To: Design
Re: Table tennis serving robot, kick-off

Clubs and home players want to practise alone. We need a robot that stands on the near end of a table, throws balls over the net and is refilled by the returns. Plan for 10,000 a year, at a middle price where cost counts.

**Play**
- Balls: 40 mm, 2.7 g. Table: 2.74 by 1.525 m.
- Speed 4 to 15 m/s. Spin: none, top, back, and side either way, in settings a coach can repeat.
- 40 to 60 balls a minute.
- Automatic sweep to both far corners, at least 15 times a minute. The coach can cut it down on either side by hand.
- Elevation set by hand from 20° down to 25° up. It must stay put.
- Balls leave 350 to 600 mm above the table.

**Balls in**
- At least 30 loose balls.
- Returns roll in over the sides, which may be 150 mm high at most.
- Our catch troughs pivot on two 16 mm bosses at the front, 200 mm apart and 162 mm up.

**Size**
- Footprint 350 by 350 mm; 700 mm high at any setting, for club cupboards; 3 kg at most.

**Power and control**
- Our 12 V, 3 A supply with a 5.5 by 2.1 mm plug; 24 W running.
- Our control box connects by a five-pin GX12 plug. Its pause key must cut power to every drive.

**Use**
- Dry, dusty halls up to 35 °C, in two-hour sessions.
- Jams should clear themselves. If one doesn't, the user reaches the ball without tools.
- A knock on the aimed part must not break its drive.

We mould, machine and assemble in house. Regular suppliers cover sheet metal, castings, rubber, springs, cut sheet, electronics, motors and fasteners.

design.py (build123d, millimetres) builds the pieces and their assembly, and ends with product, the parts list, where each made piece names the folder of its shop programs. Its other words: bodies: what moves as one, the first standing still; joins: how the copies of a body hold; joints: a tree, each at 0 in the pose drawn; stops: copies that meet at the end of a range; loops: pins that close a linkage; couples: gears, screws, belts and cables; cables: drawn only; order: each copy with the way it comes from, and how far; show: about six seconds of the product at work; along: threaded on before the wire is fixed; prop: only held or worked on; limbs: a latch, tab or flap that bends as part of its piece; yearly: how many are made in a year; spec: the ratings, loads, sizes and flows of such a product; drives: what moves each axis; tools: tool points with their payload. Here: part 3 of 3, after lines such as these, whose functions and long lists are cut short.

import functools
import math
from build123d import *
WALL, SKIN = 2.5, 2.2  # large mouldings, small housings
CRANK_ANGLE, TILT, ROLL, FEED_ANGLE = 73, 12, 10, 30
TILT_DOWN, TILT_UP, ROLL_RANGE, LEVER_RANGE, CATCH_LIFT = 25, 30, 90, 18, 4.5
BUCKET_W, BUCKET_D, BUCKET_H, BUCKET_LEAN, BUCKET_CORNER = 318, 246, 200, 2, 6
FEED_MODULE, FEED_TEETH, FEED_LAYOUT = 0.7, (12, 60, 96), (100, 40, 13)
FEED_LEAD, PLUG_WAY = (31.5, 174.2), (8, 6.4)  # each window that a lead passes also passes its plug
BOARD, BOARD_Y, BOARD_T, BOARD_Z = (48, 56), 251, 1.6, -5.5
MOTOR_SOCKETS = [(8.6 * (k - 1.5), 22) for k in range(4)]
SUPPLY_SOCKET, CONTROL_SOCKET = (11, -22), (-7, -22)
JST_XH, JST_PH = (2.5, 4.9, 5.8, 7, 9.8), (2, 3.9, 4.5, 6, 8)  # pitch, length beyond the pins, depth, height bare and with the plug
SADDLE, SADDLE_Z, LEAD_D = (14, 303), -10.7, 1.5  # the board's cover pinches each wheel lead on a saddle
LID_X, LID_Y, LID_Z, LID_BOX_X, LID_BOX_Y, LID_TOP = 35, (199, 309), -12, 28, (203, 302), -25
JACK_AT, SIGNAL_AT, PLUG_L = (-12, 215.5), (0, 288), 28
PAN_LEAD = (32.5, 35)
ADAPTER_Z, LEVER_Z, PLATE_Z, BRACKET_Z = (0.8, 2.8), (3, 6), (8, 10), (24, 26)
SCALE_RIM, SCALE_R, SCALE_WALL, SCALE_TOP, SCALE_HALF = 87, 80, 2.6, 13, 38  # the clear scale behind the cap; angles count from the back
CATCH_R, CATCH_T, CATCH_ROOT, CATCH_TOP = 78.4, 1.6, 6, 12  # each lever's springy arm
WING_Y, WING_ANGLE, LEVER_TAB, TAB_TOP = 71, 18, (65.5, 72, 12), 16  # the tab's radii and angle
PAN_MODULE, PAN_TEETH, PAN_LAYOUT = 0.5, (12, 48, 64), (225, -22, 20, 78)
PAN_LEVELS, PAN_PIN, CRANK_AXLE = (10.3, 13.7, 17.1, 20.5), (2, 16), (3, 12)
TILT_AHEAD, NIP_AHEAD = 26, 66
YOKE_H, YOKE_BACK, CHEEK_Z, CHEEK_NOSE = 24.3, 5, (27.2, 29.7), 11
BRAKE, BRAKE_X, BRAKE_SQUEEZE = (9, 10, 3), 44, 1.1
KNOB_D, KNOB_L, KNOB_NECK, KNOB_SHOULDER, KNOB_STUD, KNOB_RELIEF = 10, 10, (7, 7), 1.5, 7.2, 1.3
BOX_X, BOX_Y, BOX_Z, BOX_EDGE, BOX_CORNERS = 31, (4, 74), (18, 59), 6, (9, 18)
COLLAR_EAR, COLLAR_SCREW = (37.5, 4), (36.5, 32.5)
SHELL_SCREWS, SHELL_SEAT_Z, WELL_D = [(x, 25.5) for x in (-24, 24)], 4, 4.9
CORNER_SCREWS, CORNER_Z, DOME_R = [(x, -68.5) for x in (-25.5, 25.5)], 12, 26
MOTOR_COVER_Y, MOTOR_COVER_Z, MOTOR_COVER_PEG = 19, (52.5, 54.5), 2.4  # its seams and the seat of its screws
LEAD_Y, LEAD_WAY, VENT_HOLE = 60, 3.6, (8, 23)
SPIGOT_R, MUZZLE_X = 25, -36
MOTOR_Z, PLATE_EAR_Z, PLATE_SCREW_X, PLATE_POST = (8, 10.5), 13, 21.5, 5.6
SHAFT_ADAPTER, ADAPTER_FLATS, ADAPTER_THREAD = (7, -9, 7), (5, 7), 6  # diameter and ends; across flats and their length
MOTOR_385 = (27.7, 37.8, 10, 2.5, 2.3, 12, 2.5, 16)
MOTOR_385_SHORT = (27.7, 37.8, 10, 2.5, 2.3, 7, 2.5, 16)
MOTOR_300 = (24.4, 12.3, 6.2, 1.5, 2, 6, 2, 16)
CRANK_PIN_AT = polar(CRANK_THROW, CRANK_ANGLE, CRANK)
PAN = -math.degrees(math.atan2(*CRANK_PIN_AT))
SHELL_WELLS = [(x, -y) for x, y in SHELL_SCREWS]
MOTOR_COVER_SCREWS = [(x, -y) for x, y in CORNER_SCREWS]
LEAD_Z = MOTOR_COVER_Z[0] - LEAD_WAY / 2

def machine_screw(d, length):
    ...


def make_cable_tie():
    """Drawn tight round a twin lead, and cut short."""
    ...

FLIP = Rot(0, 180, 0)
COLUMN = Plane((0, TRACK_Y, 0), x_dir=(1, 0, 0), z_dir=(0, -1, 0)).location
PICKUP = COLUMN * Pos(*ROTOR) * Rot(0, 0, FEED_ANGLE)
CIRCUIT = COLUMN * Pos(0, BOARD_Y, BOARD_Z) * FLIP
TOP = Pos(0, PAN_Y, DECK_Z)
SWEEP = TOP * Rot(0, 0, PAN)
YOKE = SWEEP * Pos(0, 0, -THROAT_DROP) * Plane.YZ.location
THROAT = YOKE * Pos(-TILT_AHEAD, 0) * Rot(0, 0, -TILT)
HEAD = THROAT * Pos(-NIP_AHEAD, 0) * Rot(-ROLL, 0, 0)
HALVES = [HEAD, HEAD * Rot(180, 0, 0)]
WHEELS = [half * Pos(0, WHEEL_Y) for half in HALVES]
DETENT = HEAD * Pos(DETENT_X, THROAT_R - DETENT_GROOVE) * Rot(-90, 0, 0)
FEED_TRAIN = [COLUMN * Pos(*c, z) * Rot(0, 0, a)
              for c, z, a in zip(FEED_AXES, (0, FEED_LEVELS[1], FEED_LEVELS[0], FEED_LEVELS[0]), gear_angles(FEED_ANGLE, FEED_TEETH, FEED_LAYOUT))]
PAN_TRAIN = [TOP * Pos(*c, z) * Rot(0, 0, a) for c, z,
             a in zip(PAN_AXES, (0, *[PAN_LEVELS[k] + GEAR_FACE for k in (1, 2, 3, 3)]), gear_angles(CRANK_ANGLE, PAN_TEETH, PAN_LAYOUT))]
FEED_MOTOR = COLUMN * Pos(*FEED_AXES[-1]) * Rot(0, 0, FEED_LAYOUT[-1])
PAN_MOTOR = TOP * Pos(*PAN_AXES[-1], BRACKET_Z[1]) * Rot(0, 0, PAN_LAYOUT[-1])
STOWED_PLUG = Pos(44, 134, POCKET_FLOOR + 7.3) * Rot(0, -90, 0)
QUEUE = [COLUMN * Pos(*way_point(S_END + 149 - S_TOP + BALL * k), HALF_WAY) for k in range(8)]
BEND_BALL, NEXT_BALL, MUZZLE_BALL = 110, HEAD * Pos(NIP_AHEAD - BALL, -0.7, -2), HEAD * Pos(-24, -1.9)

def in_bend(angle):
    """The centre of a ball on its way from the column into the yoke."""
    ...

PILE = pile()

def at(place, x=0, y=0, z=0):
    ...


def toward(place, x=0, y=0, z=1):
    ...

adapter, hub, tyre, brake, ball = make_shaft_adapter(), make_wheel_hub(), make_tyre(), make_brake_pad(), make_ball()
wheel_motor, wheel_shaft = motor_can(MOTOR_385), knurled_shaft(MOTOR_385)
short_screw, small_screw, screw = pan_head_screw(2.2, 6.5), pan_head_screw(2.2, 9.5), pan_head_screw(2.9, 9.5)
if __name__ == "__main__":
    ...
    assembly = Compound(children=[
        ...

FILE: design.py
        *[wheel * Pos(0, 0, MOTOR_Z[1]) * wheel_shaft for wheel in WHEELS],  # Wheel motor shaft
        *[wheel * Pos(0, side * MOTOR_385[7] / 2, MOTOR_Z[0]) * FLIP * machine_screw(2.5, 5) for wheel in WHEELS for side in (-1, 1)],  # Motor screw
        *[wheel * Pos(side * PLATE_SCREW_X, 0, MOTOR_Z[1]) * FLIP * small_screw for wheel in WHEELS for side in (-1, 1)],  # Small screw
        *[half * Pos(BOX_X - SKIN - 3.1, LEAD_Y, LEAD_Z) * Plane.YZ.location * make_cable_tie() for half in HALVES],  # Cable tie
        *[wheel * adapter for wheel in WHEELS],  # Shaft adapter
        *[wheel * hub for wheel in WHEELS],  # Wheel hub
        *[wheel * tyre for wheel in WHEELS],  # Tyre
        *[wheel * Pos(0, 0, SHAFT_ADAPTER[1] - 1.5) * FLIP * machine_screw(3, 6) for wheel in WHEELS],  # Wheel screw
        *[half * Pos(COLLAR_SCREW[0], -COLLAR_SCREW[1], COLLAR_EAR[1]) * small_screw for half in HALVES],  # Small screw
        *[half * Pos(*p, SHELL_SEAT_Z) * small_screw for half in HALVES for p in SHELL_WELLS],  # Small screw
        *[half * Pos(*p, CORNER_Z) * small_screw for half in HALVES for p in CORNER_SCREWS],  # Small screw
        *[half * Pos(*p, MOTOR_COVER_Z[1]) * small_screw for half in HALVES for p in MOTOR_COVER_SCREWS],  # Small screw
        *[place * ball for place in QUEUE],  # Ball
        COLUMN * Pos(in_bend(BEND_BALL)) * ball,  # Ball-9
        YOKE * Pos(-TILT_AHEAD, 0) * ball,  # Ball-10
        NEXT_BALL * ball,  # Ball-11
        MUZZLE_BALL * ball,  # Ball-12
        *[Pos(spot) * ball for spot in PILE],  # Ball
    ])


# ---------------------------------------------------------------- product

def copies(name, *numbers):
    return [f"{name}-{n}" for n in numbers]


def made(name, material, finish, **more):
    return {name: {"folder": name.lower().replace(" ", "_"), "material": material, "finish": finish, **more}}


def motor(name, sold_as, sizes, grams):
    screw, spacing = sizes[6:]
    taps = [{"male": False, "d": screw, "pitch": {2: 0.4, 2.5: 0.45}[screw], "from": [0, y, 0], "to": [0, y, 4]} for y in (-spacing / 2, spacing / 2)]
    return {name: {"bought": sold_as, "finish": "zinc steel", "material": "steel", "grams": grams, "threads": taps},
            f"{name} shaft": {"bought": sold_as, "finish": "steel", "material": "steel"}}


def thread(male, d, pitch, start, end):
    return [{"male": male, "d": d, "pitch": pitch, "from": [0, 0, start], "to": [0, 0, end]}]


def hinge(name, on, place, axis=(0, 0, 1), **more):
    return {"name": name, "type": "hinge", "on": on, "moves": name, "at": at(place), "axis": toward(place, *axis), **more}


def put(names, place=Location(), way=(0, 0, 1), travel=40):
    return {"put": [names] if isinstance(names, str) else names, "from": toward(place, *way), "travel": travel}


def spots(body, place, *points):
    return [(body, Vector(at(place, *p))) for p in points]


def headings(way):
    """The direction of a cable at each of its spots."""
    steps = [(b - a).normalized() for (_, a), (_, b) in zip(way, way[1:])]
    inner = [(a + b).normalized() for a, b in zip(steps, steps[1:])]
    on_arc = lambda step, other: step * 2 * step.dot(other) - other
    return [on_arc(steps[0], inner[0]), *inner, on_arc(steps[-1], inner[-1])]


def cable(d, finish, way):
    return {"d": d, "finish": finish, "through": [[body, [round(v, 2) for v in p], [round(v, 3) for v in heading]]
        for (body, p), heading in zip(way, headings(way))]}


def loom(d, finishes, starts, way, ends):
    """Wires side by side along one way; each runs from its own start to its own end."""
    across, middles = starts[-1][-1][1] - starts[0][-1][1], []
    for (body, p), heading in zip(way, headings(way)):
        across = (across - heading * across.dot(heading)).normalized()
        middles.append((body, p, across))
    return [cable(d, finish, starts[k] + [(body, p + side * d * (k - (len(starts) - 1) / 2)) for body, p, side in middles] + ends[k])
            for k, finish in enumerate(finishes)]


def from_motor(body, place, sizes, *offsets):
    """From each of a motor's two tags."""
    d, length = sizes[:2]
    return [spots(body, place, *[(side * (0.36 * d - x), y, length + z) for x, y, z in offsets]) for side in (-1, 1)]


def into_plug(socket, poles, side, series=JST_XH):
    """Down into each pole of a plug on the board, pin 1 first, from above (1) or below (-1)."""
    (x, y), (pitch, *_, height) = socket, series
    return [spots("frame", CIRCUIT * Pos(x + pitch * (k - (poles - 1) / 2), y, BOARD_T + height), (0, 4.2 * side, 4.6), (0, 0, 0)) for k in range(poles)]


BLACK, CLEAR_PC, WHITE = "#0e0e10 plastic", "clear", "#ece8dc plastic"
BACK, LEFT = (0, 0, -1), (-1, 0, 0)
WORLD = Location()
UP_THE_COLUMN = [[0, 0, -60], [0, -80, 0]]
BOARD_PLUGS = ["Feed plug-1", *copies("Lead plug", 1, 2, 3), "Supply plug-1", "Control plug-1"]
FEED_RATIO = (FEED_TEETH[1] / FEED_TEETH[0]) ** 2 * FEED_TEETH[2] / FEED_TEETH[0]
PAN_RATIO = (PAN_TEETH[1] / PAN_TEETH[0]) ** 3 * PAN_TEETH[2] / PAN_TEETH[0]


def wheel_steps(k):
    """The motor and wheel of one half of the head."""
    half, n = HALVES[k], k + 1
    return [
        {"group": f"wheel drive {n}", "steps": [
            {"put": [f"Motor plate-{n}"]}, put([f"Wheel motor-{n}", f"Wheel motor shaft-{n}"], half),
            put(copies("Motor screw", 2 * n + 1, 2 * n + 2), half, BACK), put(f"Shaft adapter-{n}", half, BACK)]},
        {"group": f"wheel {n}", "steps": [{"put": [f"Wheel hub-{n}"]}, put(f"Tyre-{n}", half)]},
        {"group": f"half {n}", "steps": [
            {"put": [f"Head shell-{n}"]}, put(f"Brake pad-{n}", half, BACK),
            *([put("Throat spring-1", half, BACK), put("Short screw-8", half, BACK)] if k == 0 else []),
            put(f"@wheel drive {n}", half, BACK, 70), put(copies("Small screw", 5 + 2 * n, 6 + 2 * n), half, BACK),
            put(f"Cable tie-{n}", half), put(f"Motor cover-{n}", half), put(copies("Small screw", 19 + 2 * n, 20 + 2 * n), half),
            put(f"@wheel {n}", half, BACK), put(f"Wheel screw-{n}", half, BACK)]}]


def wheel_lead(k, *loop):
    """The black twin lead of a wheel motor: out of its housing, in a free loop to the column's back, and under the board's cover."""
    side = 1 - 2 * k
    way = spots("roll", HALVES[k], *[(x, LEAD_Y, LEAD_Z) for x in (18, 24, BOX_X, BOX_X + 3)], (BOX_X + 13, LEAD_Y - 2, LEAD_Z + 6))
    way += spots("pan", WORLD, *loop[:1]) + spots("frame", WORLD, *loop[1:])
    saddle = COLUMN * Pos(side * SADDLE[0], SADDLE[1], (SADDLE_Z + LID_Z) / 2)
    over = [(0, 15, -1.5), (0, 8, 0), (0, 2, 0), (0, -2, 0), (0, -6, 0), (-side, -12, -2), (-4 * side, -18.5, -8)]
    ends = [spots("frame", saddle * Pos(LEAD_D * (0.5 - pole), 0), *over) + plug for pole, plug in enumerate(into_plug(MOTOR_SOCKETS[k + 1], 2, 1))]
    tags = from_motor("roll", WHEELS[k] * Pos(0, 0, MOTOR_Z[1]), MOTOR_385, (0, 1, 1.5), (0, 5, 2.4))
    tags = [tag + spots("roll", HALVES[k], (x, LEAD_Y + y, LEAD_Z)) for tag, x, y in zip(tags, (-2, 13), (0.5, -3.5))]
    return loom(LEAD_D, ("black rubber",) * 2, tags, way, ends[::-1])


RED_AND_BLACK = ("#c0281e rubber", "black rubber")
CABLES = [
    *wheel_lead(0, (70, 6, 522), (76, 46, 472), (70, 96, 440), (68, 148, 410), (54, 168, 366), (28, 142, 336)),
    *wheel_lead(1, (-72, 20, 381), (-64, 62, 377), (-57, 98, 383), (-51, 122, 394), (-42, 135, 387), (-22, 156, 366), (-6, 164, 342), (-10, 136, 330)),
    *loom(1.2, RED_AND_BLACK, from_motor("frame", FEED_MOTOR, MOTOR_385_SHORT, (0, 1, 1.5), (1, 8, 2.5)),
          spots("frame", COLUMN, (34, 159, 38), (33, 167, 24), (FEED_LEAD[0], 171.5, 9), *[(FEED_LEAD[0], FEED_LEAD[1] - 1.2, z) for z in (0.5, -3)],
                (31, 178.5, -9.5), (27.5, 192, -9.5),
                (26, 212, -9.5), (25, 250, -10), (20, 262, -17)),
          into_plug(MOTOR_SOCKETS[0], 2, -1, JST_PH)[::-1]),
    *loom(1.2, RED_AND_BLACK, from_motor("frame", PAN_MOTOR, MOTOR_300, (0, -1, 1.5), (1.5, -7, 1.8)),
          spots("frame", TOP, (32.5, 35.5, 38), (34.5, 35, 30), (*PAN_LEAD, 12), (*PAN_LEAD, 4), (*PAN_LEAD, -4), (29, 46, -20), (27.8, 60, -30),
                (21, 69.5, -40), (0, 70.5, -52), (-25, 69, -70))
          + spots("frame", COLUMN, (-28, 398, -9.5), (-28, 356, -9.5), (-26, 314, -9.5), (-21, 296, -10), (-17, 284, -17)), into_plug(MOTOR_SOCKETS[3], 2, 1)),
    *loom(1.2, RED_AND_BLACK, [spots("frame", COLUMN * Pos(*JACK_AT, LID_TOP + 13), (0, y, 0), (-4, y, 4.4)) for y in (1.5, -1.5)],
          spots("frame", COLUMN, (-21.5, 217, -10), (-23, 226, -15), (-22, 236, -19), (-16, 240, -21.5)), into_plug(SUPPLY_SOCKET, 3, 1)[::2]),
    *loom(0.9, (*RED_AND_BLACK[::-1], "yellow rubber", "white rubber", "blue rubber"),
          [spots("frame", COLUMN * Pos(SIGNAL_AT[0] + 1.5 * (2 - k), SIGNAL_AT[1], LID_TOP + 10), (0, 0, 0), (0, -4.2, 3.8)) for k in range(5)],
          spots("frame", COLUMN, (0, 279, -14.5), (0, 276, -19.5), (0, 269, -22), (2, 258, -21), (6, 242, -21.5)), into_plug(CONTROL_SOCKET, 5, 1)),
    cable(4.5, "black rubber", spots("frame", COLUMN * Pos(*SIGNAL_AT, LID_TOP - 19), (0, 0, 0), (-4, -2, -9))
          + spots("frame", WORLD, (-18, 157, 276), (-34, 152, 264), (-47, 143, 244), (-55, 137, 222), (-58, 135, 196), (-56, 134, 156),
                  (-36, 134, 124)) + spots("frame", STOWED_PLUG, (0, 0, PLUG_L + 14), (0, 0, PLUG_L))),
]

product = {
    "name": "Table tennis serving robot",
    "yearly": 10000,
    "pieces": {
        **{k: v for name in ("Bucket", "Spine", "Feed plate", "Rotor cap", "Upper guide", "Board cover", "Top housing", "Gear plate",
                             "Motor bracket", "Pan cap", "Throat", "Head shell", "Side plate", "Motor cover", "Spin ring")
           for k, v in made(name, "ABS", BLACK).items()},
        **{k: v for name in ("Clear cover", "Yoke", "Lever adapter", "Left lever", "Right lever") for k, v in made(name, "PC", CLEAR_PC).items()},
        **{k: v for name in ("Feed transfer gear", "Pan transfer gear", "Crank gear", "Detent pin") for k, v in made(name, "acetal (POM)", WHITE).items()},
        **{k: v for name in ("Main gear", "Feed pinion", "Pan pinion") for k, v in made(name, "PA6", WHITE).items()},
        **{k: v for name in ("Short stirrer", "Middle stirrer", "Long stirrer", "Detent spring")
           for k, v in made(name, "stainless steel 304", "stainless steel").items()},
        **made("Pickup wheel", "PA6", BLACK), **made("Finger", "PA6", BLACK),
        **made("Motor plate", "PA6-GF30", BLACK), **made("Wheel hub", "PA6-GF30", "#e8641e plastic"), **made("Tyre", "rubber NR", "#e8641e rubber"),
        **made("Brake pad", "foam", "black rubber"), **made("Friction washer", "rubber NBR", "black rubber"),
        **made("Face film", "PET", "#2c2c2e plastic"), **made("Badge", "PET", BLACK),
        **made("Throat spring", "stainless spring steel 301", "stainless steel", flexible=True),
        **made("Tilt knob", "brass C360", "brass", threads=thread(True, 4, 0.7, -KNOB_STUD, -KNOB_RELIEF)),
        **made("Shaft adapter", "brass C360", "brass", threads=thread(False, 3, 0.5, SHAFT_ADAPTER[1], SHAFT_ADAPTER[1] + ADAPTER_THREAD)),
        **made("Driver board", "FR4", "green"),
        **motor("Feed motor", "DC motor RS-385 12 V 3 W 6000 rpm, D shaft", MOTOR_385_SHORT, 70),
        **motor("Wheel motor", "DC motor RS-385 12 V 8 W 15000 rpm, knurled shaft", MOTOR_385, 70),
        **motor("Pan motor", "DC motor RF-300 12 V 0.8 W 7000 rpm, D shaft", MOTOR_300, 22),
        "Column thumb screw": {"bought": "knurled thumb screw M4x16", "finish": "nickel", "material": "steel", "grams": 12,
                               "threads": thread(True, 4, 0.7, 0, -16)},
        "Cover thumb screw": {"bought": "knurled thumb screw M4x8", "finish": "nickel", "material": "steel", "grams": 4.5,
                              "threads": thread(True, 4, 0.7, 0, -8)},
        "Insert": {"bought": "INSERT M4x6"}, "Knob insert": {"bought": "INSERT M4x4"}, "Pivot insert": {"bought": "INSERT M3x4"},
        "Feed gear pin": {"bought": "ISO2338 3x18"}, "Crank axle": {"bought": "ISO2338 3x12"}, "Pan gear pin": {"bought": "ISO2338 2x16"},
        "Screw": {"bought": "TAPPING 2.9x9.5"}, "Cap screw": {"bought": "TAPPING 2.9x19"},
        "Small screw": {"bought": "TAPPING 2.2x9.5"}, "Short screw": {"bought": "TAPPING 2.2x6.5"},
        "Motor screw": {"bought": "ISO7045 M2.5x5 with locking patch"}, "Pan motor screw": {"bought": "ISO7045 M2x4 with locking patch"},
        "Wheel screw": {"bought": "ISO7045 M3x6 with locking patch"},
        "Cable tie": {"bought": "cable tie 2.5 x 100", "finish": BLACK, "material": "PA6", "grams": 0.1},
        "Pivot screw": {"bought": "slotted shoulder screw DIN 923 M3x3 with locking patch", "finish": "nickel", "material": "steel", "grams": 1,
                        "threads": thread(True, 3, 0.5, 0, -4.5)},
        "Supply jack": {"bought": "JACK 5.5x2.1"}, "Jack nut": {"bought": "ISO4035 M8x1"},
        "Signal socket": {"bought": "GX12 5-pin panel socket with plug", "finish": "nickel", "material": "zinc", "grams": 14,
                          "threads": thread(True, 12, 1, 0, -7)},
        "Cable plug": {"bought": "GX12 5-pin cable plug", "finish": "nickel", "material": "zinc", "grams": 9},
        "Socket nut": {"bought": "GX12 panel nut M12x1", "finish": "nickel", "material": "brass", "grams": 1.5, "threads": thread(False, 12, 1, 0, 3)},
        "Lead plug": {"bought": "JST XH 2-pin header with plug, 3 A", "finish": WHITE, "material": "PA6", "grams": 0.4},
        "Feed plug": {"bought": "JST PH 2-pin header with plug, 2 A", "finish": WHITE, "material": "PA6", "grams": 0.3},
        "Supply plug": {"bought": "JST XH 3-pin header with plug, 3 A", "finish": WHITE, "material": "PA6", "grams": 0.5},
        "Control plug": {"bought": "JST XH 5-pin header with plug", "finish": WHITE, "material": "PA6", "grams": 0.8},
        "Ball": {"bought": "table tennis ball 40 mm", "finish": "#ff8a26 plastic", "material": "ABS", "grams": 2.7, "prop": True},
    },
    "bodies": {
        "frame": ["Bucket-1"],
        "feed": ["Main gear-1", "Pickup wheel-1", *copies("Finger", 1, 2, 3), *copies("Short screw", 1, 2, 3), "Short stirrer-1", "Middle stirrer-1",
                 "Long stirrer-1"],
        "feed gear 1": ["Feed transfer gear-1"], "feed gear 2": ["Feed transfer gear-2"], "feed motor": ["Feed motor shaft-1", "Feed pinion-1"],
        "pan crank": ["Crank gear-1"], **{f"pan gear {n}": [f"Pan transfer gear-{n}"] for n in (1, 2, 3)}, "pan motor": ["Pan motor shaft-1", "Pan pinion-1"],
        "pan": ["Yoke-1", "Lever adapter-1", "Ball-10"], "left lever": ["Left lever-1"], "right lever": ["Right lever-1"],
        "tilt": ["Throat-1", "Knob insert-1", "Pivot insert-1", "Pivot screw-1", "Friction washer-1"], "knob": ["Tilt knob-1"],
        "roll": [*[f"{name}-{n}" for name in ("Head shell", "Side plate", "Motor cover", "Face film", "Brake pad", "Motor plate", "Wheel motor", "Cable tie")
                   for n in (1, 2)],
                 "Spin ring-1", "Detent pin-1", "Detent spring-1", "Ball-11",
                 "Throat spring-1", "Short screw-8", *copies("Motor screw", 3, 4, 5, 6), *copies("Small screw", *range(7, 25))],
        "ball": ["Ball-12"],
        **{f"{side} wheel": [f"{name}-{n}" for name in ("Wheel motor shaft", "Shaft adapter", "Wheel hub", "Tyre", "Wheel screw")]
           for n, side in ((1, "upper"), (2, "lower"))},
    },
    "joins": [
        *[[name, "Spine-1", "press"] for name in copies("Insert", 1, 2, 3, 4, 5)],
        *[[name, "Throat-1", "press"] for name in ("Knob insert-1", "Pivot insert-1")],
        # Push fits that need no grip: the next piece traps each along its axis, and flats or a key carry the torque
        *[[name, "Spine-1", "press"] for name in copies("Feed gear pin", 1, 2)],
        *[[name, "Gear plate-1", "press"] for name in copies("Pan gear pin", 1, 2, 3)],
        ["Crank axle-1", "Motor bracket-1", "press"], ["Lever adapter-1", "Yoke-1", "press"],
        ["Feed pinion-1", "Feed motor shaft-1", "press"], ["Pan pinion-1", "Pan motor shaft-1", "press"],
        *[[f"{size} stirrer-1", f"Finger-{n}", "glue"] for n, size in enumerate(("Short", "Middle", "Long"), 1)],
        *[join for n in (1, 2) for join in ([f"Shaft adapter-{n}", f"Wheel motor shaft-{n}", "press"], [f"Tyre-{n}", f"Wheel hub-{n}", "overmould"],
                                            [f"Brake pad-{n}", f"Head shell-{n}", "glue"],
                                            [f"Face film-{n}", f"Head shell-{n}", "glue"], ["Spin ring-1", f"Head shell-{n}", "snap"])],
        ["Badge-1", "Clear cover-1", "glue"], ["Cable plug-1", "Bucket-1", "rests"],
        *[[name, "Driver board-1", "solder"] for name in BOARD_PLUGS],
    ],
    "joints": [
        hinge("feed", "frame", PICKUP, BACK), hinge("feed gear 1", "frame", FEED_TRAIN[1], BACK), hinge("feed gear 2", "frame", FEED_TRAIN[2], BACK),
        hinge("feed motor", "frame", FEED_TRAIN[3], BACK),
        hinge("pan crank", "frame", PAN_TRAIN[0] * Pos(0, 0, PAN_LEVELS[1])), *[hinge(f"pan gear {n}", "frame", PAN_TRAIN[n]) for n in (1, 2, 3)],
        hinge("pan motor", "frame", PAN_TRAIN[4]),
        hinge("pan", "frame", SWEEP, range=[-LEVER_RANGE - PAN, LEVER_RANGE - PAN]),
        *[hinge(f"{side} lever", "pan", SWEEP * Pos(0, 0, LEVER_Z[0]), (0, 0, way), range=[0, LEVER_RANGE], after={f"{side} catch": CATCH_LIFT},
                holds_by=[f"{side} catch", "Lever adapter-1"]) for side, way in (("left", 1), ("right", -1))],
        hinge("tilt", "pan", THROAT, BACK, range=[-TILT_DOWN - TILT, TILT_UP - TILT], after={"knob": 90}, holds_by=["Friction washer-1", "Yoke-1"]),
        {**hinge("knob", "tilt", THROAT * Pos(0, 0, CHEEK_Z[1]), range=[0, 2400], comes_out=True), "type": "screw", "pitch": 0.7},
        hinge("roll", "tilt", THROAT * Pos(BRAKE_X - NIP_AHEAD, 0), LEFT, range=[-ROLL_RANGE - ROLL, ROLL_RANGE - ROLL], holds_by=["Brake pad-1", "Throat-1"]),
        hinge("upper wheel", "roll", WHEELS[0], BACK), hinge("lower wheel", "roll", WHEELS[1], BACK),
        {**hinge("ball", "roll", MUZZLE_BALL, LEFT, range=[0, 200], loose=True), "type": "slide"},
    ],
    "limbs": [{"name": f"{side} catch", "of": f"{side.title()} lever-1",
               "box": [[x, y, z] for x, y, z in zip(sorted(((CATCH_ROOT + 0.1) * way, 30 * way)), (WING_Y + 1, SCALE_RIM), (0, SCALE_TOP))],
               "at": at(SWEEP, CATCH_ROOT * way, CATCH_R, (LEVER_Z[0] + CATCH_TOP) / 2), "axis": [0, 0, -way], "range": [0, CATCH_LIFT]}
              for side, way in (("left", -1), ("right", 1))],
    "stops": [
        *[{"joint": "tilt", "at": end - TILT, "between": ["Throat-1", "Yoke-1"]} for end in (-TILT_DOWN, TILT_UP)],
        *[{"joint": "roll", "at": end - ROLL, "between": ["Detent pin-1", "Throat-1"]} for end in (-ROLL_RANGE, ROLL_RANGE)],
        *[{"joint": f"{side} lever", "at": end, "between": [f"{side.title()} lever-1", "Lever adapter-1"]} for side in ("left", "right")
          for end in (0, LEVER_RANGE)],
    ],
    # The slot's walls are the two levers, latched to the adapter; spreading one adds lost motion and cuts off that side of the sweep
    "loops": [{"between": ["pan", "pan crank"], "type": "slot", "at": at(TOP, *CRANK_PIN_AT, sum(LEVER_Z) / 2), "axis": [0, 0, 1],
               "along": toward(SWEEP, 0, 1, 0)}],
    "couples": [
        {"follows": "feed gear 1", "drive": "feed", "ratio": -FEED_TEETH[2] / FEED_TEETH[0], "between": ["Feed transfer gear-1", "Main gear-1"]},
        {"follows": "feed gear 2", "drive": "feed gear 1", "ratio": -FEED_TEETH[1] / FEED_TEETH[0],
         "between": ["Feed transfer gear-2", "Feed transfer gear-1"]},
        {"follows": "feed motor", "drive": "feed gear 2", "ratio": -FEED_TEETH[1] / FEED_TEETH[0], "between": ["Feed pinion-1", "Feed transfer gear-2"]},
        {"follows": "pan gear 1", "drive": "pan crank", "ratio": -PAN_TEETH[2] / PAN_TEETH[0], "between": ["Pan transfer gear-1", "Crank gear-1"]},
        *[{"follows": f"pan gear {n}", "drive": f"pan gear {n - 1}", "ratio": -PAN_TEETH[1] / PAN_TEETH[0], "between": copies("Pan transfer gear", n, n - 1)}
          for n in (2, 3)],
        {"follows": "pan motor", "drive": "pan gear 3", "ratio": -PAN_TEETH[1] / PAN_TEETH[0], "between": ["Pan pinion-1", "Pan transfer gear-3"]},
    ],
    # Speeds are without load. Loaded: 80 fingers a minute unless slowed, 19 sweeps a minute over 36 degrees.
    # The tyres (40 Shore A) run at up to 39 m/s and squeeze the ball with about 17 N, which throws it at about 15 m/s if the friction coefficient is 0.65.
    # Rated torque and that at the board's cut-off: feed motor 3.2 and 5.7 mN m, pan motor 0.6 and 1 mN m; 0.9 of it passes each mesh.
    "drives": [
        {"joint": "feed", "by": ["Feed motor-1", "Feed motor shaft-1"], "rated": 0.45, "peak": 0.83, "speed": round(6000 * 6 / FEED_RATIO)},
        {"joint": "pan crank", "by": ["Pan motor-1", "Pan motor shaft-1"], "rated": 0.13, "peak": 0.22, "speed": round(7000 * 6 / PAN_RATIO)},
        *[{"joint": f"{side} wheel", "by": [f"Wheel motor-{n}", f"Wheel motor shaft-{n}"], "rated": 0.004, "peak": 0.014, "speed": 15000 * 6}
          for n, side in ((1, "upper"), (2, "lower"))],
    ],
    "tools": [{"on": "Spin ring-1", "at": at(HEAD, MUZZLE_X), "payload_kg": 0.0027}],
    # Rails: 12 V, 3 A from the barrel jack through a 3 A resettable fuse, 1.7 A with every motor at its rating; 5 V, 0.06 A from the board's regulator.
    # Upper and lower wheel motor: 12 V, 0.67 A each; low-side switches Q1 and Q2, plugs J3 and J4, a black twin lead each. They start one after
    # the other, each held to 2 A, so that the rail bears that and the other's running current; a shunt cuts off one that stays over 1.2 A for two seconds.
    # Feed motor: 12 V, 0.25 A; bridge U3, plug J2, red and black wires. It runs only once both wheels are up to speed. At 0.35 A in its shunt
    # it backs the rotor off by 40 degrees and tries again; after three tries it stops.
    # The bridge slows it to between 46 and 69 fingers a minute, for 40 to 60 balls.
    # Pan motor: 12 V, 0.07 A, cut off at 0.12 A by its shunt if the head is held; switch Q3, plug J5, red and black wires.
    # Control box, left out: 5 V and a serial line through J6, the five-pin socket and its cable.
    # Its pause key has a core of its own that resets the controller, which cuts all four drives.
    # Only plugs of one pin-out are alike: J3 to J5 are XH with two pins, the feed's J2 is PH, the supply's J1 has three pins and J6 five.
    # J1: red from the jack's centre pin to pin 1 (+12 V), black from its sleeve to pin 3 (ground).
    # J6 and the five-pin socket, pins 1 to 5: black ground, red 5 V, yellow RX, white TX, blue pause.
    "cables": CABLES,
    "order": [
        {"put": ["Bucket-1"]},
        {"group": "feeder", "steps": [
            {"put": ["Feed plate-1"]}, put(["Feed motor-1", "Feed motor shaft-1"], COLUMN, travel=60), put(copies("Motor screw", 1, 2), COLUMN, BACK),
            put("Feed pinion-1", COLUMN, BACK)]},
        {"group": "pickup", "steps": [
            {"put": ["Pickup wheel-1"]}, *[put(f"Finger-{n}", COLUMN) for n in (1, 2, 3)], put(copies("Short screw", 1, 2, 3), COLUMN),
            put(["Short stirrer-1", "Middle stirrer-1", "Long stirrer-1"], COLUMN)]},
        {"group": "circuit", "steps": [{"put": ["Driver board-1"]}, put(BOARD_PLUGS, CIRCUIT)]},
        {"group": "lid", "steps": [{"put": ["Board cover-1"]}, put(["Supply jack-1", "Signal socket-1"], COLUMN, BACK),
                                   put(["Jack nut-1", "Socket nut-1"], COLUMN)]},
        {"group": "bracket", "steps": [
            {"put": ["Motor bracket-1"]}, put("Crank axle-1", way=BACK), put(["Pan motor-1", "Pan motor shaft-1"]),
            put(copies("Pan motor screw", 1, 2), way=BACK), put("Pan pinion-1", way=BACK)]},
        {"group": "pan gearbox", "steps": [
            {"put": ["Gear plate-1"]}, put(copies("Pan gear pin", 1, 2, 3)), put("Crank gear-1"), *[put(f"Pan transfer gear-{n}") for n in (1, 2, 3)],
            put("@bracket"), put(copies("Small screw", 5, 6))]},
        {"group": "column top", "steps": [
            {"put": ["Top housing-1"]}, put("Yoke-1", travel=70), put("Lever adapter-1"), put("Left lever-1"), put("Right lever-1"), put("@pan gearbox"),
            put("Pan cap-1", travel=50),
            put(copies("Cap screw", 1, 2), way=BACK, travel=110)]},
        *wheel_steps(0), *wheel_steps(1),
        {"group": "neck", "steps": [{"put": ["Throat-1"]}, put("Knob insert-1", THROAT), put("Pivot insert-1", THROAT, BACK),
                                    put("Friction washer-1", THROAT)]},
        # The detent is laid in with its spring free; the round throat, pressed in after it, pushes it back and holds it down
        {"group": "detent", "steps": [{"put": ["Detent pin-1"]}, put("Detent spring-1", DETENT)]},
        {"group": "head", "steps": [
            {"put": ["@half 1"]}, put("@detent", HEAD, BACK, 50), put("@neck", HEAD, BACK, 70),
            put("@half 2", HEAD, BACK, 90),
            *[step for k, half in enumerate(HALVES) for step in (
                put(copies("Small screw", 11 + k, 13 + 2 * k, 14 + 2 * k), half, travel=70), put(f"Side plate-{k + 1}", half, travel=70),
                put(copies("Small screw", 17 + 2 * k, 18 + 2 * k), half, travel=70))],
            put("Spin ring-1", HEAD, LEFT), put(copies("Face film", 1, 2), HEAD, LEFT), put("Ball-11", HEAD, (1, 0, 0), 80)]},
        {"group": "column", "steps": [
            {"put": ["Spine-1"]}, put([*copies("Insert", 1, 2, 3, 4, 5), *copies("Feed gear pin", 1, 2)], COLUMN, travel=60),
            put("Main gear-1", COLUMN, travel=60), put("Feed transfer gear-1", COLUMN, travel=60), put("Feed transfer gear-2", COLUMN, travel=60),
            put("@feeder", COLUMN, travel=60), put(copies("Screw", 1, 2, 3, 4), COLUMN, BACK), put("@pickup", COLUMN, travel=60),
            put("Rotor cap-1", COLUMN, travel=50), put("Screw-5", COLUMN, travel=60),
            put("Upper guide-1", travel=30), put(copies("Screw", 6, 7), COLUMN, travel=60),
            put("@circuit", CIRCUIT), put(copies("Short screw", 4, 5, 6, 7), CIRCUIT),
            put("@column top", travel=100), put(copies("Screw", 8, 9), COLUMN),
            {"put": ["Ball-9"], "path": [*[toward(COLUMN, *(in_bend(b) - in_bend(a))) for a, b in ((BEND_BALL, 145), (145, 180))], *UP_THE_COLUMN]},
            {"put": ["Ball-8"], "path": UP_THE_COLUMN},
            *[put(f"Ball-{n}", COLUMN, travel=80) for n in range(7, 0, -1)], put("Clear cover-1", COLUMN, travel=90), put("Badge-1", COLUMN),
            put(copies("Cover thumb screw", 1, 2, 3), COLUMN, travel=60),
            put("Ball-10", YOKE, LEFT, 60), put("@head", THROAT, LEFT, 50), put("Tilt knob-1", THROAT), put("Pivot screw-1", THROAT, BACK),
            put("@lid", CIRCUIT), put(copies("Small screw", 1, 2, 3, 4), CIRCUIT)]},
        put("@column", travel=220), put(copies("Column thumb screw", 1, 2), COLUMN, BACK, 60), put("Cable plug-1", travel=100),
        put("Ball-12", HEAD, LEFT, 50), *[put(f"Ball-{13 + k}", travel=150) for k in sorted(range(len(PILE)), key=lambda k: PILE[k].Z)],
    ],
    "show": [
        {"move": {"knob": 90}, "seconds": 0.3}, {"move": {"tilt": -30}, "seconds": 0.7}, {"move": {"knob": 0}, "seconds": 0.3},
        {"move": {"roll": -ROLL - 45}, "seconds": 0.7},
        {"move": {"pan crank": 360, "feed": 480, "upper wheel": 3600, "lower wheel": 2160}, "seconds": 3.6, "steady": True},
        {"move": {"pan crank": 400, "feed": 533, "upper wheel": 4000, "lower wheel": 2400, "ball": 200}, "seconds": 0.4, "steady": True},
    ],
    "spec": {"grams": 2500, "size": [BUCKET_W, None, 565], "volts": 12, "watts": 24},
}
